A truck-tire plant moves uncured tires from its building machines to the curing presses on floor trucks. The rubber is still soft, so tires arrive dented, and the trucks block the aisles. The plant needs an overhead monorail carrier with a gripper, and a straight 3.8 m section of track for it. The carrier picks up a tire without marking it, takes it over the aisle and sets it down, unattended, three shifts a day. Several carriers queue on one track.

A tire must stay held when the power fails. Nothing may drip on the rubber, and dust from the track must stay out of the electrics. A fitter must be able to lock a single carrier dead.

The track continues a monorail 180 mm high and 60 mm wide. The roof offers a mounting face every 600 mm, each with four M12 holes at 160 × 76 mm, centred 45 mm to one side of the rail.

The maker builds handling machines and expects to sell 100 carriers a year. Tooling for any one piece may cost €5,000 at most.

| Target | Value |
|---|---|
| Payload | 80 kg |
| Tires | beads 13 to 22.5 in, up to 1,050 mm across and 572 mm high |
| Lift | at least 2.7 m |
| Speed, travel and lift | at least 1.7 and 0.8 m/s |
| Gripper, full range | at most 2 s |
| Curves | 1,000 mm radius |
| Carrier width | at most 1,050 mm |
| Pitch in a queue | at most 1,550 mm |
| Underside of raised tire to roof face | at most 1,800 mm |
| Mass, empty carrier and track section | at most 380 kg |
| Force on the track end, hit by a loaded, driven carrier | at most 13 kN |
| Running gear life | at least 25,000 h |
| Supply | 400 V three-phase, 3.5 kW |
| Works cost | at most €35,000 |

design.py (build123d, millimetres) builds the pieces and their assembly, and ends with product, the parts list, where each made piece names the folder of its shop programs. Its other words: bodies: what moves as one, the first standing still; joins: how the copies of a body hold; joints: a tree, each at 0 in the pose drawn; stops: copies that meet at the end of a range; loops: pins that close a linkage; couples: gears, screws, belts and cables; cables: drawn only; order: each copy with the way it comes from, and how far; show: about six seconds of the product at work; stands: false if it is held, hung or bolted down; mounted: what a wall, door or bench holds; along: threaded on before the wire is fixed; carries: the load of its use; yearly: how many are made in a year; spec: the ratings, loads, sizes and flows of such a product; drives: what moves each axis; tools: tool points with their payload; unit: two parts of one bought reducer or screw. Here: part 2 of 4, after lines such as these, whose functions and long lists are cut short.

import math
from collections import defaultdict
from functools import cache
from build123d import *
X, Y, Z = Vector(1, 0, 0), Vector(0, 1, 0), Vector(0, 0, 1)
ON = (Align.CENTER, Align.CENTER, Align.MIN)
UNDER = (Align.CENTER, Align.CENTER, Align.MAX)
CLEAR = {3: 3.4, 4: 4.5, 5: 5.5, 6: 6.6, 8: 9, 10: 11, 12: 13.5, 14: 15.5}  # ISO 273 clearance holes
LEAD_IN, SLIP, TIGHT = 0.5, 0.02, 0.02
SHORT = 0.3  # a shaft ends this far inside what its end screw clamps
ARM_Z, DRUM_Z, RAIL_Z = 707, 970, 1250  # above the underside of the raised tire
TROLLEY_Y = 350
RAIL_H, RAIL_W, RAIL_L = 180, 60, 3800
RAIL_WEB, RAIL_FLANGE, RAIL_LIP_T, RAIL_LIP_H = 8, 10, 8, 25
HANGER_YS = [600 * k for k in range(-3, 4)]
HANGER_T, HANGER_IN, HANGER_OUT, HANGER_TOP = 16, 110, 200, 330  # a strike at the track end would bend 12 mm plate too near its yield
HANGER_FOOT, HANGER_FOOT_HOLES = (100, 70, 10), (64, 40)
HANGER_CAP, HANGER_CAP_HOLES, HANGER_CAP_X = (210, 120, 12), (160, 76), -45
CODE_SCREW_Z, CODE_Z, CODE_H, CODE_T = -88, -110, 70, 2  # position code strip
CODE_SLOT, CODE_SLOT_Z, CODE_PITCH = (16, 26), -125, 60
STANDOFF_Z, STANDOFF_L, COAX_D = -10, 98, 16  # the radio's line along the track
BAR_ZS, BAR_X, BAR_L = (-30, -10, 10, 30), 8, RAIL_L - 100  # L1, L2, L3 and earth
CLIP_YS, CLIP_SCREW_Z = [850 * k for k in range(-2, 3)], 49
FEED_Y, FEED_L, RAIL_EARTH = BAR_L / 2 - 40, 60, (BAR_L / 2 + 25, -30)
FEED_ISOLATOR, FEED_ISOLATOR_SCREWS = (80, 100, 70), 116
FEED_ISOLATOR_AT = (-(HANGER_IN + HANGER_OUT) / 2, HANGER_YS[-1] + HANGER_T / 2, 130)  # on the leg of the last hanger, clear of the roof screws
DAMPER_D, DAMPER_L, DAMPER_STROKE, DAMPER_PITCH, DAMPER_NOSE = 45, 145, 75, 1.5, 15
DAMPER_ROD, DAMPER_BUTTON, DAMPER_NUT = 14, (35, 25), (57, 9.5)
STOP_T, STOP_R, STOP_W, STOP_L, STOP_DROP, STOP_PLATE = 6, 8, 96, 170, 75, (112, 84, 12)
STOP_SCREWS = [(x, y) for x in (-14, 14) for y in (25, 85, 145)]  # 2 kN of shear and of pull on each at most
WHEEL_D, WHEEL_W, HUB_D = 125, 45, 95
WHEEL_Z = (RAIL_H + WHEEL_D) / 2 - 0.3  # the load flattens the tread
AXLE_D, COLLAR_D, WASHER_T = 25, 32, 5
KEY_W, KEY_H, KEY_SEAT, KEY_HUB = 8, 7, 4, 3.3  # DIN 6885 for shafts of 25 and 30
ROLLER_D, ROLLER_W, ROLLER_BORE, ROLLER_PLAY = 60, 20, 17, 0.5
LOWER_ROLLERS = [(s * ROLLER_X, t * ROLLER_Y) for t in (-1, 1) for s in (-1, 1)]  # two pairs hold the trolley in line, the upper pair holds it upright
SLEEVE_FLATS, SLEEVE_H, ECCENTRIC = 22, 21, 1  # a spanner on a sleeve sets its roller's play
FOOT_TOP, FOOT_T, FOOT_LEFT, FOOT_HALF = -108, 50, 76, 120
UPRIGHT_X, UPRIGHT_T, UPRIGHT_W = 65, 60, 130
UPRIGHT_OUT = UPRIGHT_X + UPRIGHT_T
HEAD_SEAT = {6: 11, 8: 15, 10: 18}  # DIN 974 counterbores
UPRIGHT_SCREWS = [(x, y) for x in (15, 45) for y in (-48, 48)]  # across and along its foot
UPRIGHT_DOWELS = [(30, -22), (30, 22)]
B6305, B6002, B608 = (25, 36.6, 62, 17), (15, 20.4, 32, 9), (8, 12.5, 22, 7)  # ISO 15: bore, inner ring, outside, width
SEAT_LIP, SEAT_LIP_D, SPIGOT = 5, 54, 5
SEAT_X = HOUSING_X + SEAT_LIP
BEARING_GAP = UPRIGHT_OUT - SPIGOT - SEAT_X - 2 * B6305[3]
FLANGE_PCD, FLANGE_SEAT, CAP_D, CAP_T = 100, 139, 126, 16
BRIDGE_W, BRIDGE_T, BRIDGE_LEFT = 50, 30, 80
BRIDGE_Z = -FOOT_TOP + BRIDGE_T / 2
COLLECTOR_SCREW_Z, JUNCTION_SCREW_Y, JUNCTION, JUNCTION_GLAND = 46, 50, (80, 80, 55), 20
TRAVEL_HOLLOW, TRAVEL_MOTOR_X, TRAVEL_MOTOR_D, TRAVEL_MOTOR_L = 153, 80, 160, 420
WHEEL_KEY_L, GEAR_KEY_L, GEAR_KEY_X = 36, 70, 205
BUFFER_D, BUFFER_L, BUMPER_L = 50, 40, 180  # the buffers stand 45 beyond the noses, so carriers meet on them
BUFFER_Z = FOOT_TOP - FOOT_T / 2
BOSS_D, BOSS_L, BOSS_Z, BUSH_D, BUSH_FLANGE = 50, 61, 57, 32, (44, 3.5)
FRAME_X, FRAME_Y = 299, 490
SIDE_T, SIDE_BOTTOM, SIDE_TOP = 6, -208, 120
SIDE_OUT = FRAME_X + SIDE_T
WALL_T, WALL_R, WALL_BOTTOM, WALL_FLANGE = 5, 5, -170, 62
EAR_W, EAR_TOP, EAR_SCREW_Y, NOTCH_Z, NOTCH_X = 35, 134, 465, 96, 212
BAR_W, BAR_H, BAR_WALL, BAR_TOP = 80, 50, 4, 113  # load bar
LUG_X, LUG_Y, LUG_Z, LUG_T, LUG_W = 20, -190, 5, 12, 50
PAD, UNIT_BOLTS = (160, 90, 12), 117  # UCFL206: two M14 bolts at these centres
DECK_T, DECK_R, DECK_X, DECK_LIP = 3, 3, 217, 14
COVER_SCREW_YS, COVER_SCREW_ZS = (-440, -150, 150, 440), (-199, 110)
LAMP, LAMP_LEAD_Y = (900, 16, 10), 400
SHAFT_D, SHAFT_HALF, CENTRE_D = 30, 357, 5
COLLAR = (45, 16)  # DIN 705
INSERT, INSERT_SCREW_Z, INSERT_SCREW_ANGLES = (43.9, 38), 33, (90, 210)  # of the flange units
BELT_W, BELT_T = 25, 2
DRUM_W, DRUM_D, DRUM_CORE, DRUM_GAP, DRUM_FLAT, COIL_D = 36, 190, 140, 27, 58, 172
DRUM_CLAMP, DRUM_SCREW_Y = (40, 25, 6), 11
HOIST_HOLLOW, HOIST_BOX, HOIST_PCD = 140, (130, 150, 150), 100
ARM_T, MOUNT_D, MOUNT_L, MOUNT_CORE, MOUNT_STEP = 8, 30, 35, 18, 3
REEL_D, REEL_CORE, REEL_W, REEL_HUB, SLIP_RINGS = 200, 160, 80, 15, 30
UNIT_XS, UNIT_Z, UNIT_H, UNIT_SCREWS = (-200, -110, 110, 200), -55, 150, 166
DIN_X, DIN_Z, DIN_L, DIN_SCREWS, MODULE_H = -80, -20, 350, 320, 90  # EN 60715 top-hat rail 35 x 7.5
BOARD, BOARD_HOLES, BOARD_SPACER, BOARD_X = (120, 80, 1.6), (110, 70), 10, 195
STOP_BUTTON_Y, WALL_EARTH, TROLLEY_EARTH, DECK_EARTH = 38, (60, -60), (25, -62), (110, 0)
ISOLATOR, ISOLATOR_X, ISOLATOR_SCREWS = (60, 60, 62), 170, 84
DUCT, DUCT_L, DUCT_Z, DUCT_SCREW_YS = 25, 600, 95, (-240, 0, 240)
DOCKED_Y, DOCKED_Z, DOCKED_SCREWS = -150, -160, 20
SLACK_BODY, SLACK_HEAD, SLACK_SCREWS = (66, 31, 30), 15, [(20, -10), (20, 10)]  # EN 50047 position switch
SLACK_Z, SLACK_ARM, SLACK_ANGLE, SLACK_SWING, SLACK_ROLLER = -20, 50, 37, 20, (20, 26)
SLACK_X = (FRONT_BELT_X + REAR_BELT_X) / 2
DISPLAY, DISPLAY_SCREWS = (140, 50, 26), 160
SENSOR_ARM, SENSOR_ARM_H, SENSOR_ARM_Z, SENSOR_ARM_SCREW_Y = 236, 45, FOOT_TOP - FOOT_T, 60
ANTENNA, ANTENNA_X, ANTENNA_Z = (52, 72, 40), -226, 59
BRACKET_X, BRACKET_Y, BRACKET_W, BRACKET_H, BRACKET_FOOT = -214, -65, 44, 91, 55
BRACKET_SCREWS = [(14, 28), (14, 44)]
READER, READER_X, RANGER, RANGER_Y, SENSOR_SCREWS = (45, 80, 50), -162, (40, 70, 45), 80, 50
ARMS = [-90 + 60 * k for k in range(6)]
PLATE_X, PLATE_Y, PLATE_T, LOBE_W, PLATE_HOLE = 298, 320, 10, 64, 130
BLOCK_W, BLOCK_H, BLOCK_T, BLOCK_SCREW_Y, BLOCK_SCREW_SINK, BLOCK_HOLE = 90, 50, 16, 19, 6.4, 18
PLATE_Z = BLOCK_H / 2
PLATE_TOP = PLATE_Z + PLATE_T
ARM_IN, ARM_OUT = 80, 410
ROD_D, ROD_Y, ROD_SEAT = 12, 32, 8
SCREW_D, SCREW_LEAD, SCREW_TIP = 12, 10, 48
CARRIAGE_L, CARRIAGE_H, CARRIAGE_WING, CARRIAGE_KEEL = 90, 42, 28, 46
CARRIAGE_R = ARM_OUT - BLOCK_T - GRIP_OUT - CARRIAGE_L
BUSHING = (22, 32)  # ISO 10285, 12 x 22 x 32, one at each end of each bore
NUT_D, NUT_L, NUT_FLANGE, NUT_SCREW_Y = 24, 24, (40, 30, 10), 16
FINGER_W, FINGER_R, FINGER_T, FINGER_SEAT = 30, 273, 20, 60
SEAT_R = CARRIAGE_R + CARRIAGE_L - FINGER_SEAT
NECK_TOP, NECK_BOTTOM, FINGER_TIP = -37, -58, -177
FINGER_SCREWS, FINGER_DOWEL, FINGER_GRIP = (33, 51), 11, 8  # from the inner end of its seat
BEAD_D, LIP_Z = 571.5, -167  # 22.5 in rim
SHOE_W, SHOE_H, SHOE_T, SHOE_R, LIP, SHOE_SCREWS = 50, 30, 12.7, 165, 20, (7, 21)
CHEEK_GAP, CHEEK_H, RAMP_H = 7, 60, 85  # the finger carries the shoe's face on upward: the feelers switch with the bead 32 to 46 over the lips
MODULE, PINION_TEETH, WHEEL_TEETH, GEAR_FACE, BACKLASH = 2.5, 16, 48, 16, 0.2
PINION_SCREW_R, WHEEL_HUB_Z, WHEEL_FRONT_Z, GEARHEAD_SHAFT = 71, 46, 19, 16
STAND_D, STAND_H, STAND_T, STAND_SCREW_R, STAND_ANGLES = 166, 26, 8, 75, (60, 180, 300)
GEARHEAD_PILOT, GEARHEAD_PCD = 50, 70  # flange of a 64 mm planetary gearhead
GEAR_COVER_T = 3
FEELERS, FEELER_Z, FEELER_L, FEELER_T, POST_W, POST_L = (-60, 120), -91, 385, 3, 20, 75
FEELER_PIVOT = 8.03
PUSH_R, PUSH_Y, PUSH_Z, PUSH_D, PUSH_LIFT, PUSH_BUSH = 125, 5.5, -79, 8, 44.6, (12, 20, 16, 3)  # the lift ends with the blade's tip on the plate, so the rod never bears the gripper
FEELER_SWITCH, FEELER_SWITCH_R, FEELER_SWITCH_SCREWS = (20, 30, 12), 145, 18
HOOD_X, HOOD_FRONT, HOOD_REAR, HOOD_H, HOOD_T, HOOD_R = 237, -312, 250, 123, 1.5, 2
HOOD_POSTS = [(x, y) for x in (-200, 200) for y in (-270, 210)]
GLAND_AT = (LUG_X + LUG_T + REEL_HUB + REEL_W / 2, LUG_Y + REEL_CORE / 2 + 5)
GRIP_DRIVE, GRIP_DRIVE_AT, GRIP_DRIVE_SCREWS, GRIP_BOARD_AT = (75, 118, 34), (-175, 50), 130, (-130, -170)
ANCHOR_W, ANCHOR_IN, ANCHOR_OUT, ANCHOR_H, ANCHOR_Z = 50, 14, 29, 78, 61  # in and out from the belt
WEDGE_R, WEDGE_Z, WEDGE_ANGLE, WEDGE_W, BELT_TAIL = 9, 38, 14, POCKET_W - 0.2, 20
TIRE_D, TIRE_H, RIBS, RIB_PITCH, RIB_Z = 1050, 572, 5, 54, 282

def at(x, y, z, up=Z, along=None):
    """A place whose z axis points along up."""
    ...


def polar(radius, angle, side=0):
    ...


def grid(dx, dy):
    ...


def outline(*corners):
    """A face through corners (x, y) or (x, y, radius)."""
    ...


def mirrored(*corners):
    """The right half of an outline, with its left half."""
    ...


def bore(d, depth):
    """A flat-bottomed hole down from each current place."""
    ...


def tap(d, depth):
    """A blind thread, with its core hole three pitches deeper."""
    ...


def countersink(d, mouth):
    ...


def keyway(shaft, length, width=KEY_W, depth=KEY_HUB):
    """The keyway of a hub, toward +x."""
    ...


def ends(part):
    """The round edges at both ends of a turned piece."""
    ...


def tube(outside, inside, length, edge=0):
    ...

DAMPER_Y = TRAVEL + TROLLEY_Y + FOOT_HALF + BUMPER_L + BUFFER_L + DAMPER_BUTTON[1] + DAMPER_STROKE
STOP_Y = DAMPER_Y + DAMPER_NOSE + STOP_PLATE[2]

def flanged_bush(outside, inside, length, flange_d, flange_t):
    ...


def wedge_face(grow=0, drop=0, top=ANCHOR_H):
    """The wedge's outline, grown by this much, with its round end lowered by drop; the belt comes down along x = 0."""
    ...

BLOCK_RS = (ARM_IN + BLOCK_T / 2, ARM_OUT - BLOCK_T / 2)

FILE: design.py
@cache
def make_carriage():
    """Its inner face lies in z = 0."""
    x, y, wing, keel = BLOCK_W / 2, CARRIAGE_H / 2, CARRIAGE_WING / 2, CARRIAGE_KEEL / 2
    with BuildPart() as p:
        with BuildSketch():
            add(outline(*mirrored((keel, -y), (x + 1, -wing + 2, 6), (x + 1, y, 3))))
        extrude(amount=CARRIAGE_L)
        with Locations(*(at(s * ROD_Y, 0, 0, -Z) for s in (-1, 1))):
            bore(BUSHING[0] + SLIP, CARRIAGE_L)
        with Locations(*(at(s * ROD_Y, 0, z, up) for s in (-1, 1) for z, up in ((0, -Z), (CARRIAGE_L, Z)))):
            countersink(BUSHING[0] + SLIP, BUSHING[0] + 2 * LEAD_IN)
        with Locations(at(0, 0, 0, -Z)):
            bore(SCREW_D + 2, CARRIAGE_L)
            bore(NUT_D, NUT_L + 1)
            countersink(NUT_D, NUT_D + 2 * LEAD_IN)
        with Locations(*(at(s * NUT_SCREW_Y, 0, 0, -Z) for s in (-1, 1))):
            tap(4, 12)
        with Locations(*(at(0, -y, SEAT_R - CARRIAGE_R + z, -Y) for z in FINGER_SCREWS)):
            bore(6, y)
        with Locations(at(0, -y, SEAT_R - CARRIAGE_R + FINGER_DOWEL, -Y)):
            bore(5 - TIGHT, y)
    return p.part


@cache
def make_finger():
    """Drawn from the screw's axis over the inner end of its seat: x outward, y up."""
    top, post, step = -CARRIAGE_H / 2, FINGER_R - SEAT_R, LIP_Z + SHOE_H + CHEEK_GAP
    cheek = [(post, step, CHEEK_GAP), (post + SHOE_T, step, 2), (post + SHOE_T, LIP_Z + CHEEK_H, 20), (post, LIP_Z + RAMP_H, 20)]
    with BuildPart() as p:
        with BuildSketch():
            add(outline((FINGER_SEAT, top), (0, top), (-26, NECK_TOP, 20), (post - FINGER_T, NECK_TOP, 22), (post - FINGER_T, FINGER_TIP, 8), (post, FINGER_TIP),
                        *cheek, (post, NECK_BOTTOM, 12), (-2, NECK_BOTTOM, 20), (FINGER_SEAT, top - 10, 3)))
        extrude(amount=FINGER_W / 2, both=True)
        with Locations(*(at(x, top - FINGER_GRIP, 0, Y) for x in FINGER_SCREWS)):
            Hole(CLEAR[6] / 2)
            bore(HEAD_SEAT[6], 40)
        with Locations(at(FINGER_DOWEL, top, 0, Y)):
            bore(5, 9)
        with Locations(*(at(post, LIP_Z + z, 0, X) for z in SHOE_SCREWS)):
            bore(CLEAR[6], FINGER_T)
    return p.part


@cache
def make_shoe():
    """Curved for the smallest bead, which rests on its lip at z = 0."""
    with BuildPart() as p:
        for reach, height in ((SHOE_T + LIP, FINGER_TIP - LIP_Z), (SHOE_T, SHOE_H)):
            with BuildSketch() as sketch:
                with Locations((SHOE_T - SHOE_R, 0)):
                    Circle(SHOE_R - SHOE_T + reach)
                Rectangle(2 * reach, SHOE_W, align=(Align.MIN, Align.CENTER), mode=Mode.INTERSECT)
                fillet(sketch.vertices().filter_by(lambda v: v.X > 1), reach / 3)
            extrude(amount=height)
        with Locations(*(at(0, 0, z, -X) for z in SHOE_SCREWS)):
            bore(6, SHOE_T + 1)
    return p.part


@cache
def make_motor_stand():
    with BuildPart() as p:
        Cylinder(STAND_D / 2, STAND_T, align=ON)
        Cylinder(136 / 2, STAND_H, align=ON)
        Cylinder((PLATE_HOLE - 0.06) / 2, 4, align=UNDER)
        Hole(GEARHEAD_PILOT / 2)
        with Locations(at(0, 0, -4, -Z)):
            bore(120, 4 + STAND_H - STAND_T)
        chamfer(ends(p.part), LEAD_IN)
        with PolarLocations(GEARHEAD_PCD / 2, 4, 45):
            Hole(CLEAR[5] / 2)
        with Locations(*(polar(STAND_SCREW_R, a) for a in STAND_ANGLES)):
            Hole(CLEAR[6] / 2)
    return p.part


GEAR_COVER_HOLES = [polar(BLOCK_RS[0], a, -BLOCK_SCREW_Y) for a in ARMS[::2]]


@cache
def make_gear_cover():
    with BuildPart() as p:
        with BuildSketch() as sketch:
            RegularPolygon(ARM_IN + BLOCK_T + 2, 6, major_radius=False)
            fillet(sketch.vertices(), 20)
        extrude(amount=GEAR_COVER_T)
        Hole(CLEAR[8] / 2)
        with Locations(*GEAR_COVER_HOLES):
            Hole(CLEAR[6] / 2)
    return p.part


POST_TOP = -PLATE_Z - GEAR_COVER_T


@cache
def make_feeler_post():
    with BuildPart() as p:
        Box(POST_W, POST_W, POST_L, align=UNDER)
        tap(8, 20)
        with Locations(at(0, 0, FEELER_Z - POST_TOP, Y)):
            Hole(6 / 2)
    return p.part


@cache
def make_feeler():
    """A blade that the bead lifts when the lips have passed it."""
    edge = -19
    with BuildPart() as p:
        with BuildSketch():
            add(outline((-14, -14, 10), (30, edge, 30), (FEELER_L, edge, 2), (FEELER_L, edge + 7, 2), (231, 16, 20), (184, 38, 6), (136, 38, 6), (124, 20, 6), (-14, 14, 10)))  # behind the push rod its shoulder clears the gear cover
            Circle(FEELER_PIVOT / 2, mode=Mode.SUBTRACT)
            with Locations((PUSH_R + 5, PUSH_Z - FEELER_Z)):
                SlotOverall(20, 4.3, mode=Mode.SUBTRACT)
        extrude(amount=FEELER_T)
    return p.part


PUSH_HEAD_Z = PLATE_TOP + PUSH_BUSH[3]


@cache
def make_push_rod():
    with BuildPart() as p:
        Cylinder(PUSH_BUSH[2] / 2, 6, align=ON)
        Cylinder((PUSH_D - 0.1) / 2, PUSH_HEAD_Z - PUSH_Z + 8, align=UNDER)
        chamfer(ends(p.part), LEAD_IN)
        with Locations(at(0, 0, PUSH_Z - PUSH_HEAD_Z, Y)):
            Hole((4 - TIGHT) / 2)
    return p.part


@cache
def make_push_bush():
    return flanged_bush(PUSH_BUSH[0] + 0.04, PUSH_D, *PUSH_BUSH[1:])


@cache
def make_gripper_hood():
    length, relief, seam = HOOD_REAR - HOOD_FRONT, 6, HOOD_T + 0.3
    middle = (HOOD_REAR + HOOD_FRONT) / 2
    with BuildPart() as p:
        with Locations((0, middle)):
            Box(2 * HOOD_X, length, HOOD_H - 0.5, align=UNDER)
        fillet(p.edges().group_by(Axis.Z)[-1], HOOD_R + HOOD_T)
        offset(amount=-HOOD_T, openings=p.faces().sort_by(Axis.Z)[0])
        with Locations((0, middle)), Locations(*grid(2 * HOOD_X, length)):
            Box(2 * relief, 2 * relief, 2 * relief, mode=Mode.SUBTRACT)
            Box(2 * seam, 2 * seam, 2 * HOOD_H, mode=Mode.SUBTRACT)
        with Locations(*HOOD_POSTS):
            Hole(CLEAR[6] / 2)
        with Locations(GLAND_AT):
            Hole(16.2 / 2)
    return p.part


@cache
def make_hood_post():
    with BuildPart() as p:
        Cylinder(16 / 2, HOOD_H - HOOD_T, align=ON)
        chamfer(ends(p.part), LEAD_IN)
        with Locations(at(0, 0, 0, -Z), at(0, 0, HOOD_H - HOOD_T)):
            tap(6, 14)
    return p.part


@cache
def make_interface_board():
    with BuildPart() as p:
        with BuildSketch():
            RectangleRounded(*BOARD[:2], 2)
        extrude(amount=BOARD[2])
        with Locations(*grid(*BOARD_HOLES)):
            Hole(3.2 / 2)
    return p.part


# ---------------------------------------------------------------- standard parts

HEADS = {  # across, high, key
    "ISO4762": {3: (5.5, 3, 2.5), 4: (7, 4, 3), 5: (8.5, 5, 4), 6: (10, 6, 5), 8: (13, 8, 6), 10: (16, 10, 8), 12: (18, 12, 10), 14: (21, 14, 12)},
    "ISO7380": {4: (7.6, 2.2, 2.5), 5: (9.5, 2.75, 3), 6: (10.5, 3.3, 4)},
    "ISO10642": {6: (13.44, 3.72, 4), 8: (17.92, 4.96, 5)},
    "ISO4026": {5: (5, 0, 2.5), 6: (6, 0, 3), 8: (8, 0, 4)},
}


@cache
def make_screw(standard, d, length):
    across, high, key = HEADS[standard][d]
    top = high if standard in ("ISO4762", "ISO7380") else 0
    with BuildPart() as p:
        Cylinder(d / 2, length, align=UNDER)
        if standard == "ISO4762":
            Cylinder(across / 2, high, align=ON)
        elif standard == "ISO7380":
            with BuildSketch(Plane.XZ):
                with BuildLine():
                    Polyline((0.65 * key, high), (0, high), (0, 0), (across / 2, 0), (across / 2, 0.15 * high))
                    RadiusArc((0.65 * key, high), (across / 2, 0.15 * high), 0.62 * across)
                make_face()
            revolve(axis=Axis.Z)
        elif standard == "ISO10642":
            Cone(d / 2, across / 2, high, align=UNDER)
        with BuildSketch(Plane.XY.offset(top)):
            RegularPolygon(key / 2, 6, major_radius=False)
        extrude(amount=-0.55 * (high or key), mode=Mode.SUBTRACT)
    return p.part


def hexagon(flats, height, d=0):
    with BuildPart() as p:
        with BuildSketch():
            RegularPolygon(flats / 2, 6, major_radius=False)
        extrude(amount=height)
        if d:
            Hole(d / 2)
    return p.part


@cache
def make_nut(d, flats, height, collar=0):
    with BuildPart() as p:
        add(hexagon(flats, height))
        if collar:
            Cylinder(0.47 * flats, height + collar, align=ON)
        Hole(d / 2)
    return p.part


@cache
def make_ring(outside, inside, width):
    return tube(outside, inside, width)


def make_inner_ring(bearing):
    return make_ring(bearing[1], bearing[0], bearing[3])


def make_outer_ring(bearing):
    return make_ring(bearing[2], bearing[1], bearing[3])


@cache
def make_pin(d, length, align=ON):
    with BuildPart() as p:
        Cylinder(d / 2, length, align=align)
        chamfer(ends(p.part), min(0.1 * d, 0.6))
    return p.part


@cache
def make_key(width, height, length):
    with BuildPart() as p:
        with BuildSketch(Plane.YZ):
            SlotOverall(length, width, rotation=90)
        extrude(amount=height)
    return p.part


@cache
def make_clinch_nut():
    with BuildPart() as p:
        Cylinder(8.7 / 2, 2, align=ON)
        Cylinder(6.4 / 2, 0.9, align=UNDER)
        Hole(5 / 2)
    return p.part


@cache
def make_board_spacer():
    with BuildPart() as p:
        add(hexagon(5.5, BOARD_SPACER))
        Cylinder(3 / 2, 6, align=UNDER)
        with Locations((0, 0, BOARD_SPACER)):
            bore(3, 7)
    return p.part


@cache
def make_shoulder_screw():
    with BuildPart() as p:
        Cylinder(6 / 2, 9.5, align=UNDER)
        Cylinder(7.98 / 2, 4, align=ON)
        with Locations((0, 0, 4)):
            Cylinder(13 / 2, 5.5, align=ON)
        with Locations((0, 0, 6.5)):
            add(hexagon(4, 3), mode=Mode.SUBTRACT)
    return p.part


@cache
def make_gland():
    with BuildPart() as p:
        add(hexagon(19, 3.5))
        Cylinder(16 / 2, 8, align=UNDER)
        Cylinder(15.2 / 2, 25, align=ON)
        with Locations((0, 0, 5.5)):
            Cylinder(21.2 / 2, 16, align=ON)
        Hole(10 / 2)
    return p.part


# ---------------------------------------------------------------- bought units

@cache
def make_conductor_bar():
    with BuildPart() as p:
        Box(16, BAR_L, 12, align=(Align.MIN, Align.CENTER, Align.CENTER))
        with Locations((6, 0)):
            Box(10, BAR_L, 6, align=(Align.MIN, Align.CENTER, Align.CENTER), mode=Mode.SUBTRACT)
    return p.part


@cache
def make_bar_clip():
    seat = BAR_X - RAIL_WEB / 2
    with BuildPart() as p:
        Box(20, 2 * CLIP_SCREW_Z + 12, seat, align=ON)
        Box(20, 84, 16, align=ON)
        with Locations(*((0, z, seat) for z in BAR_ZS)):
            Box(20, 12, 16, align=ON, mode=Mode.SUBTRACT)
        with Locations((0, CLIP_SCREW_Z), (0, -CLIP_SCREW_Z)):
            Hole(CLEAR[5] / 2)
    return p.part


@cache
def make_power_feed():
    with BuildPart() as p:
        with Locations((0, 0, 16)):
            Box(FEED_L, 84, 26, align=ON)
        with Locations(*((0, z, 6) for z in BAR_ZS)):
            Box(FEED_L, 6, 10, align=ON)
    return p.part


@cache
def make_earth_stud():
    with BuildPart() as p:
        Cylinder(5 / 2, 6, align=UNDER)
        add(hexagon(8, 8))
        Cylinder(12 / 2, 2, align=ON)
    return p.part


@cache
def make_cable_bush():
    with BuildPart() as p:
        Cylinder(11 / 2, 1.5, align=ON)
        Cylinder(7.3 / 2, SIDE_T, align=UNDER)
        Hole(4.2 / 2)
    return p.part


@cache
def make_edge_grommet(length, height):
    """For a window of this size in the end wall."""
    with BuildPart() as p:
        for grow, amount in ((3, 1.5), (0.2, -WALL_T)):
            with BuildSketch():
                RectangleRounded(length + 2 * grow, height + 2 * grow, 10 + grow)
                RectangleRounded(length - 3, height - 3, 8.5, mode=Mode.SUBTRACT)
            extrude(amount=amount)
    return p.part


@cache
def make_cable_duct():
    half, wall = DUCT / 2, 1.5
    with BuildPart() as p:
        with BuildSketch(Plane.XZ):
            add(outline(*mirrored((half, 0), (half, DUCT), (5, DUCT), (5, DUCT - wall), (half - wall, DUCT - wall), (half - wall, wall))))
        extrude(amount=DUCT_L / 2, both=True)
        with Locations(*((0, y) for y in DUCT_SCREW_YS)):
            Hole(CLEAR[4] / 2)
    return p.part


@cache
def make_code_rail():
    with BuildPart() as p:
        Box(BAR_L, CODE_H, CODE_T, align=ON)
        with Locations(*((y, CODE_SCREW_Z - CODE_Z) for y in HANGER_YS)):
            Hole(CLEAR[5] / 2)
        with Locations((0, CODE_SLOT_Z - CODE_Z)), GridLocations(CODE_PITCH, 0, BAR_L // CODE_PITCH, 1):
            Box(*CODE_SLOT, CODE_T, align=ON, mode=Mode.SUBTRACT)
    return p.part


@cache
def make_coax_standoff():
    with BuildPart() as p:
        with BuildSketch(Plane.XZ):
            add(outline(*mirrored((20, 0), (8, STANDOFF_L - 14))))
        extrude(amount=7, both=True)
        with Locations(at(0, 0, STANDOFF_L, Y)):
            Cylinder(15, 14)
            Hole(COAX_D / 2)
        Cylinder(6 / 2, 12, align=UNDER)
    return p.part


@cache
def make_buffer():
    with BuildPart() as p:
        Cylinder(BUFFER_D / 2, BUFFER_L, align=ON)
        fillet(p.edges().sort_by(Axis.Z)[-1], 8)
        Cylinder(10 / 2, 20, align=UNDER)
    return p.part


@cache
def make_damper_body():
    """Threaded all along; its rod points to +z."""
    with BuildPart() as p:
        Cylinder(DAMPER_D / 2, DAMPER_L, align=UNDER)
        chamfer(ends(p.part), DAMPER_PITCH)
        bore(DAMPER_ROD + 0.05, DAMPER_NOSE)
        with Locations((0, 0, -DAMPER_NOSE)):
            bore(DAMPER_BUTTON[0] - 10 + 0.05, DAMPER_STROKE + DAMPER_NOSE)
    return p.part


@cache
def make_damper_rod():
    with BuildPart() as p:
        with Locations((0, 0, DAMPER_STROKE)):
            Cylinder(DAMPER_BUTTON[0] / 2, DAMPER_BUTTON[1], align=ON)
            chamfer(ends(p.part), 1)
            Cylinder(DAMPER_ROD / 2, DAMPER_STROKE + DAMPER_NOSE, align=UNDER)
        with Locations((0, 0, -DAMPER_NOSE)):
            Cylinder((DAMPER_BUTTON[0] - 10) / 2, DAMPER_NOSE, align=UNDER)
    return p.part


@cache
def make_damper_nut():
    with BuildPart() as p:
        add(tube(DAMPER_NUT[0], DAMPER_D, DAMPER_NUT[1]))
        with PolarLocations(DAMPER_NUT[0] / 2, 4):
            Box(5, 6, DAMPER_NUT[1], align=ON, mode=Mode.SUBTRACT)  # for a hook spanner
    return p.part


@cache
def make_wheel_band():
    return tube(WHEEL_D, HUB_D + 0.1, WHEEL_W, 2)


@cache
def make_roller_tread():
    with BuildPart() as p:
        add(tube(ROLLER_D, 26.1, ROLLER_W))
        fillet(ends(p.part).sort_by(SortBy.RADIUS)[-2:], 2)
    return p.part


@cache
def make_travel_gearmotor():
    """Its flange lies on z = 0; the motor points to -x."""
    box, cowl = 140, 90
    with BuildPart() as p:
        with Locations((0, 0, 12)):
            Box(box, 184, TRAVEL_HOLLOW - 17, align=ON)
        fillet(p.edges(), 14)
        Cylinder(120 / 2, 13, align=ON)
        Cylinder((B6305[2] - 0.05) / 2, SPIGOT, align=UNDER)
        with Locations(at(0, 0, TRAVEL_MOTOR_X, -X, Y)):
            with Locations((0, 0, box / 2 - 5)):
                Cylinder(130 / 2, TRAVEL_MOTOR_L - box / 2, align=ON)
            with Locations((0, 0, 205)), PolarLocations(69, 16, 11.25):
                Box(12, 4, 230)  # cooling ribs
            with Locations((0, 0, TRAVEL_MOTOR_L - cowl)):
                Cylinder(TRAVEL_MOTOR_D / 2, cowl, align=ON)  # fan, brake and encoder
        fillet(p.faces().sort_by(Axis.X)[0].edges(), 16)
        with Locations((-270, 0, TRAVEL_MOTOR_X + 60)):
            Box(100, 84, 62, align=ON)  # terminal box
        with Locations(at(-270, -42, TRAVEL_MOTOR_X + 100, -Y)):
            Cylinder(24 / 2, 22, align=ON)  # gland
        with Locations(at(0, 92, 50, Y)):
            Cylinder(20 / 2, 12, align=ON)
        with Locations((-10, 107, 50)):
            Box(110, 6, 18, align=(Align.MIN, Align.CENTER, Align.CENTER))  # release lever
        Hole(46 / 2)
        with Locations((0, 0, TRAVEL_HOLLOW)), PolarLocations(FLANGE_PCD / 2, 4, 45):
            bore(CLEAR[8], TRAVEL_HOLLOW)  # it comes off from outside, with the wheel left on the rail
            bore(HEAD_SEAT[8], TRAVEL_HOLLOW - FLANGE_SEAT)
    return p.part


def hollow_shaft(outside, inside, start, end):
    with BuildPart() as p:
        with Locations((0, 0, start)):
            add(tube(outside, inside, end - start, LEAD_IN))
            keyway(inside, end - start)
    return p.part


@cache
def make_travel_output():
    with BuildPart() as p:
        add(hollow_shaft(45.9, AXLE_D, 0, TRAVEL_HOLLOW))
        add(hollow_shaft(33.5, AXLE_D, -SPIGOT, 5))
    return p.part


@cache
def make_collector():
    """Four poles, each with two sprung arms and carbon shoes; its base lies on z = 0."""
    reach = UPRIGHT_X - BAR_X - 6
    with BuildPart() as p:
        Box(90, 2 * COLLECTOR_SCREW_Z + 14, 8, align=ON)
        Box(44, 78, 24, align=ON)
        for z in BAR_ZS:
            with BuildSketch(Plane.XZ.offset(-z)):
                add(outline(*mirrored((20, 14), (72, reach - 16), (100, reach - 16), (100, reach - 4), (96, reach), (48, reach), (44, reach - 4), (44, reach - 18), (20, 23))))
            extrude(amount=2.5, both=True)
        with Locations((0, COLLECTOR_SCREW_Z), (0, -COLLECTOR_SCREW_Z)):
            Hole(6 / 2)
    return p.part


def flanged_box(size, screws, d, foot=3):
    """A housing on z = 0 whose base runs out along y to two screw holes."""
    with BuildPart() as p:
        Box(*size, align=ON)
        fillet(p.edges().filter_by(Axis.Z), 3)
        Box(size[0] - 8, screws + 2.6 * d, foot, align=ON)
        with Locations((0, screws / 2), (0, -screws / 2)):
            Hole(CLEAR[d] / 2)
    return p.part


@cache
def make_junction_box():
    with BuildPart() as p:
        add(flanged_box(JUNCTION, 2 * JUNCTION_SCREW_Y, 5))
        with Locations((0, 0, JUNCTION[2])), Locations(*grid(2 * JUNCTION_GLAND, 2 * JUNCTION_GLAND)[1:]):
            Cylinder(22 / 2, 16, align=ON)  # glands
    return p.part


@cache
def make_wall_unit(width, depth, ribs=0):
    """A sealed drive, supply or resistor for the end wall, with its cooling ribs and its block of plugs."""
    with BuildPart() as p:
        add(flanged_box((width, UNIT_H, depth), UNIT_SCREWS, 5))
        if ribs:
            with Locations((0, 0, 4)), GridLocations((width - 10) / ribs, 0, ribs, 1):
                Box(4, UNIT_H, depth / 4, align=ON, mode=Mode.SUBTRACT)
        with Locations((0, -45, depth)):
            Box(width - 14, 24, 10, align=ON)
    return p.part


@cache
def make_top_hat_rail():
    with BuildPart() as p:
        with BuildSketch(Plane.YZ):
            add(outline(*mirrored((13.5, 0), (13.5, 6.5), (17.5, 6.5), (17.5, 7.5), (12.5, 7.5), (12.5, 1))))
        extrude(amount=DIN_L / 2, both=True)
        with Locations((DIN_SCREWS / 2, 0), (-DIN_SCREWS / 2, 0)):
            Hole(CLEAR[5] / 2)
    return p.part


@cache
def make_rail_module(width, depth):
    """Switchgear that clips on the top-hat rail."""
    with BuildPart() as p:
        with BuildSketch(Plane.YZ):
            add(outline(*mirrored((17.5, 7.5), (17.5, 6.5), (15, 6.5), (15, 3), (MODULE_H / 2, 3), (MODULE_H / 2, depth - 20), (23, depth - 20), (23, depth))))
        extrude(amount=width / 2, both=True)
    return p.part


@cache
def make_stop_button():
    with BuildPart() as p:
        Cylinder(30 / 2, 10, align=ON)
        with Locations((0, 0, 10)):
            Cylinder(40 / 2, 14, align=ON)
        fillet(p.edges().sort_by(Axis.Z)[-1], 8)
        Cylinder(22 / 2, 42, align=UNDER)
    return p.part


@cache
def make_sensor(size):
    """A sensor housing on z = 0, with two M4 threads from below."""
    with BuildPart() as p:
        Box(*size, align=ON)
        fillet(p.edges().filter_by(Axis.Z), 4)
        with Locations(*(at(0, s * SENSOR_SCREWS / 2, 0, -Z) for s in (-1, 1))):
            bore(4, 10)
    return p.part


@cache
def make_antenna():
    with BuildPart() as p:
        add(make_sensor(ANTENNA))
        with Locations(*(at(s * 14, -ANTENNA[1] / 2, ANTENNA[2] / 2, -Y) for s in (-1, 1))):
            Cylinder(10 / 2, 10, align=ON)  # capped sockets
    return p.part


@cache
def make_code_reader():
    with BuildPart() as p:
        add(make_sensor(READER))
        with Locations(at(READER[0] / 2, 0, CODE_SLOT_Z - SENSOR_ARM_Z - DECK_T, X)):
            bore(CODE_SLOT[1], 1)  # lens
    return p.part


@cache
def make_distance_sensor():
    with BuildPart() as p:
        add(make_sensor(RANGER))
        with Locations(at(0, -RANGER[1] / 2, RANGER[2] / 2, -Y)):
            bore(24, 1)  # lens
    return p.part


@cache
def make_isolator():
    """Its body hangs under z = 0, its handle stands above."""
    with BuildPart() as p:
        Box(*ISOLATOR, align=UNDER)
        Box(ISOLATOR[0] + 10, ISOLATOR_SCREWS + 16, 3, align=ON)
        fillet(p.edges().filter_by(Axis.Z), 4)
        Cylinder(56 / 2, 14, align=ON)
        Box(14, 54, 32, align=ON)
        with Locations(*(at(0, y, 23, X) for y in (-16, 0, 16))):
            Hole(8 / 2)  # for padlocks
        with Locations((0, ISOLATOR_SCREWS / 2), (0, -ISOLATOR_SCREWS / 2)):
            Hole(CLEAR[5] / 2)
    return p.part


@cache
def make_feed_isolator():
    """In its own housing on z = 0, with its handle on top."""
    with BuildPart() as p:
        add(flanged_box(FEED_ISOLATOR, FEED_ISOLATOR_SCREWS, 5))
        with Locations((0, 0, FEED_ISOLATOR[2])):
            Cylinder(56 / 2, 14, align=ON)
            Box(14, 54, 32, align=ON)
        with Locations(*(at(0, y, FEED_ISOLATOR[2] + 23, X) for y in (-16, 0, 16))):
            Hole(8 / 2)  # for padlocks
    return p.part


@cache
def make_slack_switch():
    """Its shaft stands on the origin; its plug points to +x."""
    reach = FRAME_X - SLACK_X
    with BuildPart() as p:
        with Locations((-SLACK_HEAD, 0)):
            Box(*SLACK_BODY, align=(Align.MIN, Align.CENTER, Align.MIN))
        fillet(p.edges().filter_by(Axis.Z), 3)
        Cylinder(16 / 2, reach - 2.1, align=ON)
        Cylinder(7 / 2, reach + 4, align=ON)
        with Locations((0, 0, reach + 2.1)):
            Cylinder(11 / 2, 2, align=ON)
        with Locations(at(SLACK_BODY[0] - SLACK_HEAD, 0, SLACK_BODY[2] / 2, X)):
            Cylinder(14 / 2, 12, align=ON)  # plug
        with Locations(*SLACK_SCREWS):
            Hole(CLEAR[4] / 2)
    return p.part


@cache
def make_slack_lever():
    """A taut belt holds it back; on a slack one its spring pushes the belt aside, and the contact opens."""
    with BuildPart() as p:
        with BuildSketch():
            with Locations((SLACK_ARM / 2, 0)):
                SlotCenterToCenter(SLACK_ARM, 14)
        extrude(amount=2, both=True)
        Hole(7.05 / 2)
        with Locations((SLACK_ARM, 0)):
            Cylinder(6 / 2, 3, align=ON)
        with Locations((SLACK_ARM, 0, 3)):
            Cylinder(SLACK_ROLLER[0] / 2, SLACK_ROLLER[1], align=ON)
    return p.part


@cache
def make_barrel_sensor():
    with BuildPart() as p:
        Cylinder(12 / 2, 12, align=UNDER)
        add(hexagon(17, 4))
        Cylinder(12 / 2, 28, align=ON)
    return p.part


@cache
def make_tire_sensor():
    with BuildPart() as p:
        Cylinder(18 / 2, 30, align=UNDER)
        add(hexagon(24, 5))
        Cylinder(22 / 2, 62, align=ON)
        Cylinder(16 / 2, 73, align=ON)
    return p.part


@cache
def make_dock_sensor():
    reach = DRUM_Z + DOCKED_Z - ARM_Z - PLATE_TOP - 3  # its face looks at the gripper plate over a gap
    with BuildPart() as p:
        with Locations((0, -17)):
            Box(31, 56, 18, align=ON)
        with Locations(at(0, 0, 10, -Y)):
            Cylinder(12 / 2, reach, align=ON)
        with Locations((DOCKED_SCREWS / 2, 0), (-DOCKED_SCREWS / 2, 0)):
            Hole(CLEAR[4] / 2)
    return p.part


@cache
def make_feeler_switch():
    with BuildPart() as p:
        Box(*FEELER_SWITCH, align=ON)
        with Locations(*((0, s * FEELER_SWITCH_SCREWS / 2) for s in (-1, 1))):
            Hole(CLEAR[4] / 2)
    return p.part


@cache
def make_display():
    return flanged_box((DISPLAY[1], DISPLAY[0], DISPLAY[2]), DISPLAY_SCREWS, 5)


@cache
def make_grip_drive():
    return flanged_box(GRIP_DRIVE, GRIP_DRIVE_SCREWS, 4)


@cache
def make_light_strip():
    with BuildPart() as p:
        Box(*LAMP, align=ON)
        chamfer(p.edges().filter_by(Axis.X).group_by(Axis.Z)[-1], 2)
        with Locations(*((y, 0) for y in COVER_SCREW_YS)):
            Hole(CLEAR[5] / 2)
    return p.part


@cache
def make_hoist_gearmotor():
    """Its hollow shaft lies along z; the motor points to +x."""
    width, length, height = HOIST_BOX
    with BuildPart() as p:
        Box(length, height, width)
        fillet(p.edges().filter_by(Axis.Z), 20)
        with BuildSketch(Plane.YZ.offset(length / 2)):
            Circle(110 / 2)
        extrude(amount=30)  # coupling housing
        with BuildSketch(Plane.YZ.offset(length / 2 + 30)) as stator:
            Rectangle(width, width)
            chamfer(stator.vertices(), 18)
        extrude(amount=200)  # stator and brake
        with BuildSketch(Plane.YZ.offset(length / 2 + 230)):
            Circle(90 / 2)
        extrude(amount=35)  # encoder
        with Locations((length / 2 + 140, 0, width / 2), (length / 2 + 200, 0, width / 2)):
            Cylinder(28 / 2, 30, align=ON)  # power and encoder sockets
        with Locations(at(length / 2 + 215, -width / 2, 0, -Y)):
            Cylinder(12 / 2, 22, align=ON)  # the brake's hand release
        Hole(48 / 2)
        with Locations((0, 0, width / 2)), PolarLocations(HOIST_PCD / 2, 4, 45):
            bore(8, 18)
    return p.part


@cache
def make_hoist_output():
    return hollow_shaft(47.9, SHAFT_D, -HOIST_HOLLOW / 2, HOIST_HOLLOW / 2)


@cache
def make_torque_mount():
    """Only its inner sleeve is clamped; the shorter outer one floats on the rubber."""
    with BuildPart() as p:
        Cylinder(MOUNT_CORE / 2, MOUNT_L, align=ON)
        with Locations((0, 0, MOUNT_STEP)):
            Cylinder(MOUNT_D / 2, MOUNT_L - 2 * MOUNT_STEP, align=ON)
        Hole(12.2 / 2)
    return p.part


@cache
def make_flange_unit():
    with BuildPart() as p:
        with BuildSketch():
            Circle(80 / 2)
            with Locations((UNIT_BOLTS / 2, 0), (-UNIT_BOLTS / 2, 0)):
                Circle(15.5)
            with BuildLine():
                Polyline(*mirrored((16.8, -36.3), (65, -14.1), (65, 14.1), (16.8, 36.3)), close=True)
            make_face()
        extrude(amount=13)
        Cylinder(76 / 2, 31, align=ON)
        Hole(44 / 2)
        with Locations((UNIT_BOLTS / 2, 0), (-UNIT_BOLTS / 2, 0)):
            Hole(16 / 2)
    return p.part


@cache
def make_bearing_insert():
    with BuildPart() as p:
        add(tube(INSERT[0], SHAFT_D, INSERT[1]))
        with Locations(*(Rot(0, 0, a) * at(INSERT[0] / 2, 0, INSERT_SCREW_Z, X) for a in INSERT_SCREW_ANGLES)):
            bore(6, INSERT[0] / 2)
    return p.part


@cache
def make_shaft_collar():
    with BuildPart() as p:
        add(tube(COLLAR[0], SHAFT_D, COLLAR[1], LEAD_IN))
        with Locations(at(COLLAR[0] / 2, 0, COLLAR[1] / 2, X)):
            bore(8, COLLAR[0] / 2)
    return p.part


@cache
def make_belt_coil():
    """The belt as wound with the gripper raised, with its end on the drum's flat."""
    with BuildPart() as p:
        with BuildSketch():
            Circle(COIL_D / 2)
            Circle(DRUM_CORE / 2, mode=Mode.SUBTRACT)
            with Locations((DRUM_FLAT, DRUM_CLAMP[0] / 2)):
                Rectangle(BELT_T, DRUM_CORE / 2, align=(Align.MIN, Align.MAX))
        extrude(amount=BELT_W / 2, both=True)
        with Locations(*(at(DRUM_FLAT + BELT_T, s * DRUM_SCREW_Y, 0, X) for s in (-1, 1))):
            bore(CLEAR[6], BELT_T)
    return p.part


@cache
def make_belt_end():
    with BuildPart() as p:
        with BuildSketch():
            add(wedge_face(BELT_T, top=ANCHOR_H + BELT_TAIL))
            add(wedge_face(top=ANCHOR_H + BELT_TAIL), mode=Mode.SUBTRACT)
        extrude(amount=BELT_W / 2, both=True)
    return p.part


@cache
def make_reel_axle():
    with BuildPart() as p:
        Cylinder(50 / 2, REEL_HUB, align=ON)
        Cylinder(30 / 2, REEL_HUB + REEL_W, align=ON)
        with Locations((0, 0, REEL_HUB + REEL_W)):
            Cylinder(100 / 2, SLIP_RINGS, align=ON)
        Hole(12.5 / 2)
    return p.part


@cache
def make_reel_drum():
    with BuildPart() as p:
        with Locations((0, 0, REEL_HUB + 0.2)):
            add(tube(REEL_D, 30.1, REEL_W - 0.4))
        with Locations((0, 0, REEL_HUB + 3)):
            add(tube(REEL_D + 2, REEL_CORE, REEL_W - 6), mode=Mode.SUBTRACT)
    return p.part

@cache
def make_ball_screw():
    start, end = ARM_IN + B608[3], ARM_OUT - B608[3]
    with BuildPart() as p:
        with Locations((0, 0, SCREW_TIP)):
            Cylinder(B608[0] / 2, ARM_OUT - SHORT - SCREW_TIP, align=ON)
        with Locations((0, 0, start)):
            Cylinder(SCREW_D / 2, end - start, align=ON)
        with Locations((B608[0] / 2 - 1, 0, PINION_SCREW_R)):
            Box(2, 8, 10, align=(Align.MIN, Align.CENTER, Align.CENTER), mode=Mode.SUBTRACT)  # flat for the set screw
        with Locations((0, 0, ARM_OUT)):
            bore(5, 12)
    return p.part


@cache
def make_ball_nut():
    with BuildPart() as p:
        Cylinder(NUT_FLANGE[0] / 2, NUT_FLANGE[2], align=UNDER)
        Box(NUT_FLANGE[0], NUT_FLANGE[1], NUT_FLANGE[2], align=UNDER, mode=Mode.INTERSECT)
        Cylinder((NUT_D - 0.04) / 2, NUT_L, align=ON)
        Hole((SCREW_D + 0.1) / 2)
        with Locations((NUT_SCREW_Y, 0), (-NUT_SCREW_Y, 0)):
            Hole(CLEAR[4] / 2)
    return p.part


def bevel_teeth(teeth, mate):
    """For a straight bevel gear with its apex at the origin: the blank's outline round the teeth, and one tooth gap."""
    cone = math.atan2(teeth, mate)
    distance = MODULE * math.hypot(teeth, mate) / 2
    toe = 1 - GEAR_FACE / distance
    along, across = Vector(math.sin(cone), 0, math.cos(cone)), Vector(math.cos(cone), 0, -math.sin(cone))
    pitch, pressure = distance * math.tan(cone), math.radians(20)
    involute = lambda angle: math.tan(angle) - angle
    flank = []
    for height in (-1.25, -0.45, 0, 0.4, 0.8, 1.2):
        radius = pitch + height * MODULE
        half = (math.pi * MODULE / 2 + BACKLASH) / (2 * pitch) + involute(math.acos(min(1, pitch * math.cos(pressure) / radius))) - involute(pressure)
        flank.append((radius * math.sin(half), radius * math.cos(half) - pitch))
    heel = [along * distance + across * v + Y * u for u, v in mirrored(*flank)]
    gap = Solid.make_loft([Wire.make_polygon([point * k for point in heel]) for k in (toe - 0.05, 1.05)], ruled=True)
    rim = [(along * distance + across * h * MODULE) * k for h, k in ((-2.2, toe), (1, toe), (1, 1), (-2.2, 1))]
    return [(v.X, v.Z) for v in rim], gap


@cache
def make_bevel_pinion():
    rim, gap = bevel_teeth(PINION_TEETH, WHEEL_TEETH)
    hub, boss = 25 / 2, 12 / 2
    with BuildPart() as p:
        with BuildSketch(Plane.XZ):
            add(outline((0, rim[0][1]), *rim, (hub, rim[3][1]), (hub, ARM_IN - 1), (boss, ARM_IN - 1), (boss, ARM_IN), (0, ARM_IN)))
        revolve(axis=Axis.Z)
        with PolarLocations(0, PINION_TEETH):
            add(gap, mode=Mode.SUBTRACT)
        with Locations((0, 0, ARM_IN)):
            bore(B608[0], ARM_IN)
        with Locations(at(hub, 0, PINION_SCREW_R, X)):
            bore(5, hub)
    return p.part


@cache
def make_bevel_wheel():
    rim, gap = bevel_teeth(WHEEL_TEETH, PINION_TEETH)
    hub = 45 / 2
    with BuildPart() as p:
        with BuildSketch(Plane.XZ):
            add(outline((0, WHEEL_FRONT_Z), (rim[0][0], WHEEL_FRONT_Z), *rim[1:], (rim[3][0] - 2, 29), (hub, 29), (hub, WHEEL_HUB_Z), (0, WHEEL_HUB_Z)))
        revolve(axis=Axis.Z)
        with PolarLocations(0, WHEEL_TEETH, 180 / WHEEL_TEETH):
            add(gap, mode=Mode.SUBTRACT)
        Hole(GEARHEAD_SHAFT / 2)
        keyway(GEARHEAD_SHAFT, WHEEL_HUB_Z, 5, 2.3)
    return p.part


GEARHEAD_Z = PLATE_TOP + STAND_H
GEARHEAD_KEY_Z = (WHEEL_FRONT_Z + WHEEL_HUB_Z) / 2


@cache
def make_grip_gearmotor():
    """Its flange lies on z = 0; the motor points to +x."""
    side, high = 64, 86
    with BuildPart() as p:
        Box(side, side, high, align=ON)
        chamfer(p.edges().filter_by(Axis.Z), 3)
        Cylinder((GEARHEAD_PILOT - 0.04) / 2, 6, align=UNDER)
        with BuildSketch(Plane.YZ.offset(side / 2)) as stator:
            with Locations((0, high - side / 2)):
                Rectangle(60, 60)
            chamfer(stator.vertices(), 8)
        extrude(amount=150)  # stator, brake and encoder
        with Locations(at(120, 30, high - side / 2, Y), at(160, 30, high - side / 2, Y)):
            Cylinder(18 / 2, 14, align=ON)  # sockets
        with Locations(at(0, 0, -6, -Z)):
            bore(22.1, 36)
        with Locations(at(0, 0, 0, -Z)), PolarLocations(GEARHEAD_PCD / 2, 4, 45):
            bore(5, 12)
    return p.part


@cache
def make_grip_output():
    with BuildPart() as p:
        with Locations((0, 0, WHEEL_HUB_Z)):
            Cylinder(22 / 2, GEARHEAD_Z + 30 - WHEEL_HUB_Z, align=ON)
            Cylinder(GEARHEAD_SHAFT / 2, WHEEL_HUB_Z - WHEEL_FRONT_Z - 0.5, align=UNDER)
        with Locations((GEARHEAD_SHAFT / 2 - 3, 0, GEARHEAD_KEY_Z)):
            add(make_key(5 - TIGHT, 5, 20), mode=Mode.SUBTRACT)
        with Locations(at(0, 0, WHEEL_FRONT_Z + 0.5, -Z)):
            bore(6, 16)
    return p.part


@cache
def make_tire():
    """An uncured tire: five ribs of tread strip, and beads of 22.5 in."""
    tread, bead, seat = TIRE_D / 2, BEAD_D / 2, ARM_Z + LIP_Z
    grooves = [(tread - 7, RIB_Z + (k - RIBS / 2) * RIB_PITCH) for k in range(RIBS + 1)]
    with BuildPart() as p:
        with BuildSketch(Plane.XZ):
            with BuildLine():
                Spline((313, 0), (350, 28), (389, 62), (430, 96), (468, 119), (500, 133), grooves[0])
                for low, high in zip(grooves, grooves[1:]):
                    ThreePointArc(low, (tread - 1, (low[1] + high[1]) / 2), high)
                Spline(grooves[-1], (492, 438), (455, 458), (390, 510), (340, 553), (305, TIRE_H))
                Polyline((305, TIRE_H), (bead + 8, TIRE_H), (bead, TIRE_H - 8), (bead, seat), (bead + 26, seat), (440, 434), (488, 404), (488, 162), (440, 134),
                         (bead + 26, 32), (bead, 32), (bead, 8), (bead + 8, 0), (313, 0))
            make_face()
        revolve(axis=Axis.Z)
    return p.part


# ---------------------------------------------------------------- where each copy stands, and the order in which it goes in

PLACES, BODIES, JOINS, ORDER = defaultdict(list), defaultdict(list), [], []
SCREWS = {"Screw": "ISO4762", "Button screw": "ISO7380", "Countersunk screw": "ISO10642", "Set screw": "ISO4026"}


def way_of(place, local=Z):
    """A direction of a place, in the frame that the place stands in."""
    return (place * Pos(local)).position - place.position


def xyz(vector):
    return [round(v, 4) for v in vector]


class Stage:
    """Steps that build one group aside; its places and ways count from zone."""

    def __init__(self, name, body, zone):
        self.name, self.body, self.zone, self.steps = name, body, zone, [] if name else ORDER

    def copy(self, piece, place, body=None):
        PLACES[piece].append(self.zone * place)
        BODIES[body or self.body].append(name := f"{piece}-{len(PLACES[piece])}")
        return name

    def step(self, names, way, travel, **more):
        self.steps.append({"put": names, "from": xyz(way_of(self.zone, way)), "travel": travel, **more})

    def put(self, piece, *places, way=None, travel=60, body=None, to=None, by="press"):
        """Copies of one piece, all along the first one's z unless way is given, and joined to the copy named by to."""
        names = [self.copy(piece, place, body) for place in places]
        self.step(names, way_of(places[0]) if way is None else way, travel)
        JOINS.extend([name, to, by] for name in names if to)
        return names[0]

    def unit(self, parts, place, way=None, travel=60):
        """The fixed and the moving part of a bought unit, as (piece, body) or (piece, body, shift)."""
        names = [self.copy(piece, place * Pos(*shift), body) for piece, body, *shift in parts]
        self.step(names, way_of(place) if way is None else way, travel)
        return names

    def bearing(self, size, place, inner, outer, seat=None, way=None, travel=40):
        """Its outer ring is pressed into seat; without one, it slips in and is clamped from both sides."""
        rings = self.unit([(f"Inner ring {size}", inner), (f"Outer ring {size}", outer)], place, way, travel)
        if seat:
            JOINS.append([rings[1], seat, "press"])
        return rings[0]

    def screws(self, piece, *places, body=None, locked_in=None):
        """What turns or shakes goes in with thread locker."""
        return self.put(piece, *places, travel=int(piece.rpartition("x")[2]) + 6, body=body, to=locked_in, by="glue")

    def add(self, stage, way, travel):
        ORDER.append({"group": stage.name, "steps": stage.steps})
        self.step(["@" + stage.name], way, travel)


TRACK, HOUSING, GRIPPER = Pos(0, 0, RAIL_Z), Pos(0, 0, DRUM_Z), Pos(0, 0, ARM_Z)
HALF_TURNS = (Rot(0, 0, 0), Rot(0, 0, 180))


def lay_track(plant):
    web = RAIL_WEB / 2
    plant.put("Rail", Pos())
    hangers = []
    for k, y in enumerate(HANGER_YS, 1):
        hanger = Stage(f"hanger {k}", "track", TRACK * Pos(0, y, 0))
        hangers.append(plate := hanger.put("Hanger web", at(0, HANGER_T / 2, 0, -Y)))
        hanger.put("Hanger foot", at(-web, 0, 0, -X), way=X, to=plate, by="weld")  # fillet welds
        hanger.put("Hanger cap", at(HANGER_CAP_X, 0, HANGER_TOP), to=plate, by="weld")
        plant.add(hanger, -X, 120)
    plant.screws("Countersunk screw M8x16", *(at(web, y + u, v, X) for y in HANGER_YS for u, v in grid(*HANGER_FOOT_HOLES)))
    plant.put("Bar clip", *(at(web, y, 0, X) for y in CLIP_YS))
    plant.screws("Screw M5x12", *(at(BAR_X, y, s * CLIP_SCREW_Z, X) for y in CLIP_YS for s in (-1, 1)))
    plant.put("Conductor bar", *(Pos(BAR_X, 0, z) for z in BAR_ZS), way=X)
    JOINS.extend([f"Conductor bar-{i + 1}", f"Bar clip-{k + 1}", "clamp"] for i in range(len(BAR_ZS)) for k in range(len(CLIP_YS)))
    feed = plant.put("Power feed", at(BAR_X, FEED_Y, 0, X))
    JOINS.extend([feed, f"Conductor bar-{i + 1}", "clamp"] for i in range(len(BAR_ZS)))
    plant.put("Earth stud", at(web, *RAIL_EARTH, X))
    isolator = at(*FEED_ISOLATOR_AT, Y)
    plant.put("Feed isolator", isolator)
    plant.screws("Screw M5x12", *(isolator * Pos(0, s * FEED_ISOLATOR_SCREWS / 2, 3) for s in (-1, 1)))
    plant.put("Code rail", at(-HANGER_IN, 0, CODE_Z, X))
    plant.screws("Button screw M5x10", *(at(CODE_T - HANGER_IN, y, CODE_SCREW_Z, X) for y in HANGER_YS))
    plant.put("Coax standoff", *(at(-HANGER_OUT, y, STANDOFF_Z, -X, Z) for y in HANGER_YS))
    plant.put("Radiating cable", at(-HANGER_OUT - STANDOFF_L, BAR_L / 2, STANDOFF_Z, -Y), travel=RAIL_L)
    JOINS.extend(["Radiating cable-1", f"Coax standoff-{k + 1}", "clamp"] for k in range(len(HANGER_YS)))


def lay_trolley(kind, y):
    body, wheel = f"{kind} trolley", f"{kind} wheel"
    t = Stage(body, body, Pos(0, y, RAIL_Z))
    axle = lambda x, up=X: at(x, 0, WHEEL_Z, up)
    foot = t.put("Trolley foot", Pos(0, 0, FOOT_TOP))
    t.put("Swivel pin", Pos(0, 0, FOOT_TOP), travel=170, to=foot)
    t.put("Dowel 8x24", *(Pos(UPRIGHT_X + x, v, FOOT_TOP - 12) for x, v in UPRIGHT_DOWELS), to=foot)
    upright = t.put("Trolley upright", at(UPRIGHT_X, 0, 0, X), way=Z)
    t.screws("Screw M10x60", *(at(UPRIGHT_X + x, v, FOOT_TOP - FOOT_T + 11, -Z) for x, v in UPRIGHT_SCREWS))
    t.put("Bearing housing", axle(UPRIGHT_OUT), travel=110, to=upright, by="glue")  # retaining compound
    rings = [t.bearing("6305", axle(SEAT_X), wheel, body, travel=110)]
    t.put("Outer spacer", axle(SEAT_X + B6305[3]), travel=90)
    t.put("Inner spacer", axle(SEAT_X + B6305[3]), travel=90, body=wheel)
    rings.append(t.bearing("6305", axle(SEAT_X + B6305[3] + BEARING_GAP), wheel, body))
    shaft = t.put(f"{kind.capitalize()} shaft", axle(0), way=-X, travel=230, body=wheel)
    JOINS.extend([ring, shaft, "press"] for ring in rings)
    key = lambda x: at(x, AXLE_D / 2 - KEY_SEAT, WHEEL_Z, X)
    if kind == "drive":
        t.put("Key 8x7x70", key(GEAR_KEY_X), way=Y, travel=15, body=wheel, to=shaft)
        t.unit([("Travel gearmotor", body), ("Travel output", wheel)], axle(UPRIGHT_OUT), travel=170)
    end = UPRIGHT_OUT + (TRAVEL_HOLLOW if kind == "drive" else -SPIGOT)
    t.put("Wheel washer", axle(end), body=wheel)
    t.screws("Screw M8x20", axle(end + WASHER_T), body=wheel, locked_in=shaft)
    if kind == "idler":
        t.put("Idler cap", axle(UPRIGHT_OUT))
    screw, seat = ("Screw M8x160", FLANGE_SEAT) if kind == "drive" else ("Screw M8x35", CAP_T)
    t.screws(screw, *(axle(UPRIGHT_OUT + seat) * Pos(*polar(FLANGE_PCD / 2, a)) for a in range(45, 360, 90)))
    t.put("Key 8x7x36", key(0), way=Y, travel=15, body=wheel, to=shaft)
    w = Stage(wheel, wheel, t.zone)
    w.put("Wheel band", axle(-WHEEL_W / 2), to=w.put("Wheel hub", axle(-WHEEL_W / 2)), by="glue")  # the tread's maker casts it on the primed hub
    t.add(w, -X, 60)
    t.put("Wheel washer", axle(-WHEEL_W / 2, -X), body=wheel)
    t.screws("Screw M8x20", axle(-WHEEL_W / 2 - WASHER_T, -X), body=wheel, locked_in=shaft)
    if kind == "drive":
        t.put("Collector", at(UPRIGHT_X, 0, 0, -X))
        t.screws("Screw M6x70", *(at(UPRIGHT_OUT, 0, s * COLLECTOR_SCREW_Z, X) for s in (-1, 1)))
        t.put("Junction box", at(UPRIGHT_OUT, 0, 0, X, Z))
        t.screws("Screw M5x12", *(at(UPRIGHT_OUT + 3, s * JUNCTION_SCREW_Y, 0, X) for s in (-1, 1)))
        t.put("Earth stud", at(UPRIGHT_OUT, *TROLLEY_EARTH, X))
    bridge = Stage(f"{kind} bridge", body, t.zone)
    beam = bridge.put("Roller bridge", Pos(0, (UPRIGHT_W + BRIDGE_W) / 2, BRIDGE_Z))
    for stage, holder, rollers, up in ((t, foot, LOWER_ROLLERS, Z), (bridge, beam, LOWER_ROLLERS[2:], -Z)):
        for u, v in rollers:
            place = at(u, v, FOOT_TOP * up.Z, up)
            roller = Stage(name := f"guide roller {len(PLACES['Roller sleeve']) + 1}", body, t.zone)
            roller.put("Roller sleeve", place)
            roller.unit([("Roller hub", body), ("Roller tread", name)], place * Pos(0, 0, SLEEVE_H), travel=25)
            roller.put("Washer M10", place * Pos(0, ECCENTRIC, SLEEVE_H + ROLLER_W), travel=10)
            roller.screws("Screw M10x65", place * Pos(0, ECCENTRIC, SLEEVE_H + ROLLER_W + 2), locked_in=holder)
            stage.add(roller, up, 30)
    t.add(bridge, Y, 60)
    t.screws("Screw M10x65", *(at(UPRIGHT_X + x, UPRIGHT_W / 2 + BRIDGE_W, BRIDGE_Z, Y) for x in sorted({x for x, _ in UPRIGHT_SCREWS})))
    side = math.copysign(1, y)
    root = at(0, side * FOOT_HALF, BUFFER_Z, Y * side)
    t.put("Bumper stud", root * Pos(0, 0, 20), to=foot, by="glue")  # thread locker
    t.put("Bumper", root)
    t.put("Buffer", root * Pos(0, 0, BUMPER_L))
    lay_sensors(t, side)
    return t


def lay_sensors(t, side):
    """Each trolley looks ahead of its own end; the front one also has the code reader and the antenna."""
    top = SENSOR_ARM_Z + DECK_T
    arm = t.put("Sensor arm", Pos(0, 0, SENSOR_ARM_Z), way=-X)
    t.screws("Button screw M6x16", *(at(-FOOT_LEFT - DECK_T, s * SENSOR_ARM_SCREW_Y, BUFFER_Z, -X) for s in (-1, 1)))
    for name, y in [("Distance sensor", side * RANGER_Y), ("Code reader", 0)][:2 if side < 0 else 1]:
        t.put(name, at(READER_X, y, top, Z, -X * side))
        t.screws("Button screw M4x8", *(at(READER_X, y + s * SENSOR_SCREWS / 2, SENSOR_ARM_Z, -Z) for s in (-1, 1)))
    if side < 0:
        t.put("Clinch nut M5", *(at(BRACKET_X + x, BRACKET_Y + y, SENSOR_ARM_Z, -Z) for x, y in BRACKET_SCREWS), to=arm)
        t.put("Antenna bracket", Pos(BRACKET_X, BRACKET_Y, top))
        t.screws("Button screw M5x8", *(Pos(BRACKET_X + x, BRACKET_Y + y, top + DECK_T) for x, y in BRACKET_SCREWS))
        t.put("Antenna", at(ANTENNA_X, BRACKET_Y, top + ANTENNA_Z, -Y))
        t.screws("Button screw M4x8", *(at(ANTENNA_X, BRACKET_Y + DECK_T, top + ANTENNA_Z + s * SENSOR_SCREWS / 2, Y) for s in (-1, 1)))


def lay_end_stop(plant, k, turn):
    stop = Stage(f"end stop {k}", "track", TRACK * turn * Pos(0, STOP_Y, -RAIL_H / 2))
    stop.put("Stop plate", at(0, 0, 0, -Y), to=stop.put("End stop", Pos()), by="weld")  # fillet welds
    plant.add(stop, -Z, 100)
    plant.screws("Screw M8x16", *(turn * at(x, STOP_Y + y, -RAIL_H / 2 - STOP_T, -Z) for x, y in STOP_SCREWS))
    damper, on = Stage(f"damper {k}", "track", TRACK), lambda y: turn * at(0, y, BUFFER_Z, -Y)
    damper.unit([("Damper body", "track"), ("Damper rod", f"damper {k}")], on(DAMPER_Y))
    damper.put("Damper nut", on(STOP_Y + DAMPER_NUT[1]), travel=DAMPER_L)
    plant.add(damper, way_of(turn, Y), 300)
    plant.put("Damper nut", on(STOP_Y - STOP_PLATE[2]), travel=DAMPER_L)


def lay_frame():
    """Fillet welded in a jig, then coated."""
    f = Stage("frame", "carrier", HOUSING)
    bar = f.put("Load bar", Pos(0, 0, BAR_TOP - BAR_H / 2))
    f.put("Swivel boss", *(Pos(0, s * TROLLEY_Y, BOSS_Z) for s in (-1, 1)), travel=70, to=bar, by="weld")
    for x in (-LUG_X - LUG_T, LUG_X):
        f.put("Frame lug", at(x, LUG_Y, LUG_Z, X), way=-Z, to=bar, by="weld")
    walls = [f.put("End wall", turn * Pos(0, -FRAME_Y, 0), way=way_of(turn, -Y), travel=70, to=bar, by="weld") for turn in HALF_TURNS]
    for s in (1, -1):
        rail = f.put("Top rail", Pos(s * (FRAME_X - EAR_W / 2), 0, EAR_TOP - EAR_W / 2))
        JOINS.extend([rail, wall, "weld"] for wall in walls)
    for s in (1, -1):
        side = f.put("Side plate", at(FRAME_X if s > 0 else -SIDE_OUT, 0, 0, X), way=X * s)
        JOINS.extend([side, other, "weld"] for other in (*walls, f"Top rail-{len(PLACES['Side plate'])}"))
        f.put("Bearing pad", at(SIDE_OUT if s > 0 else -SIDE_OUT - PAD[2], 0, 0, X), way=X * s, to=side, by="weld")
    return f
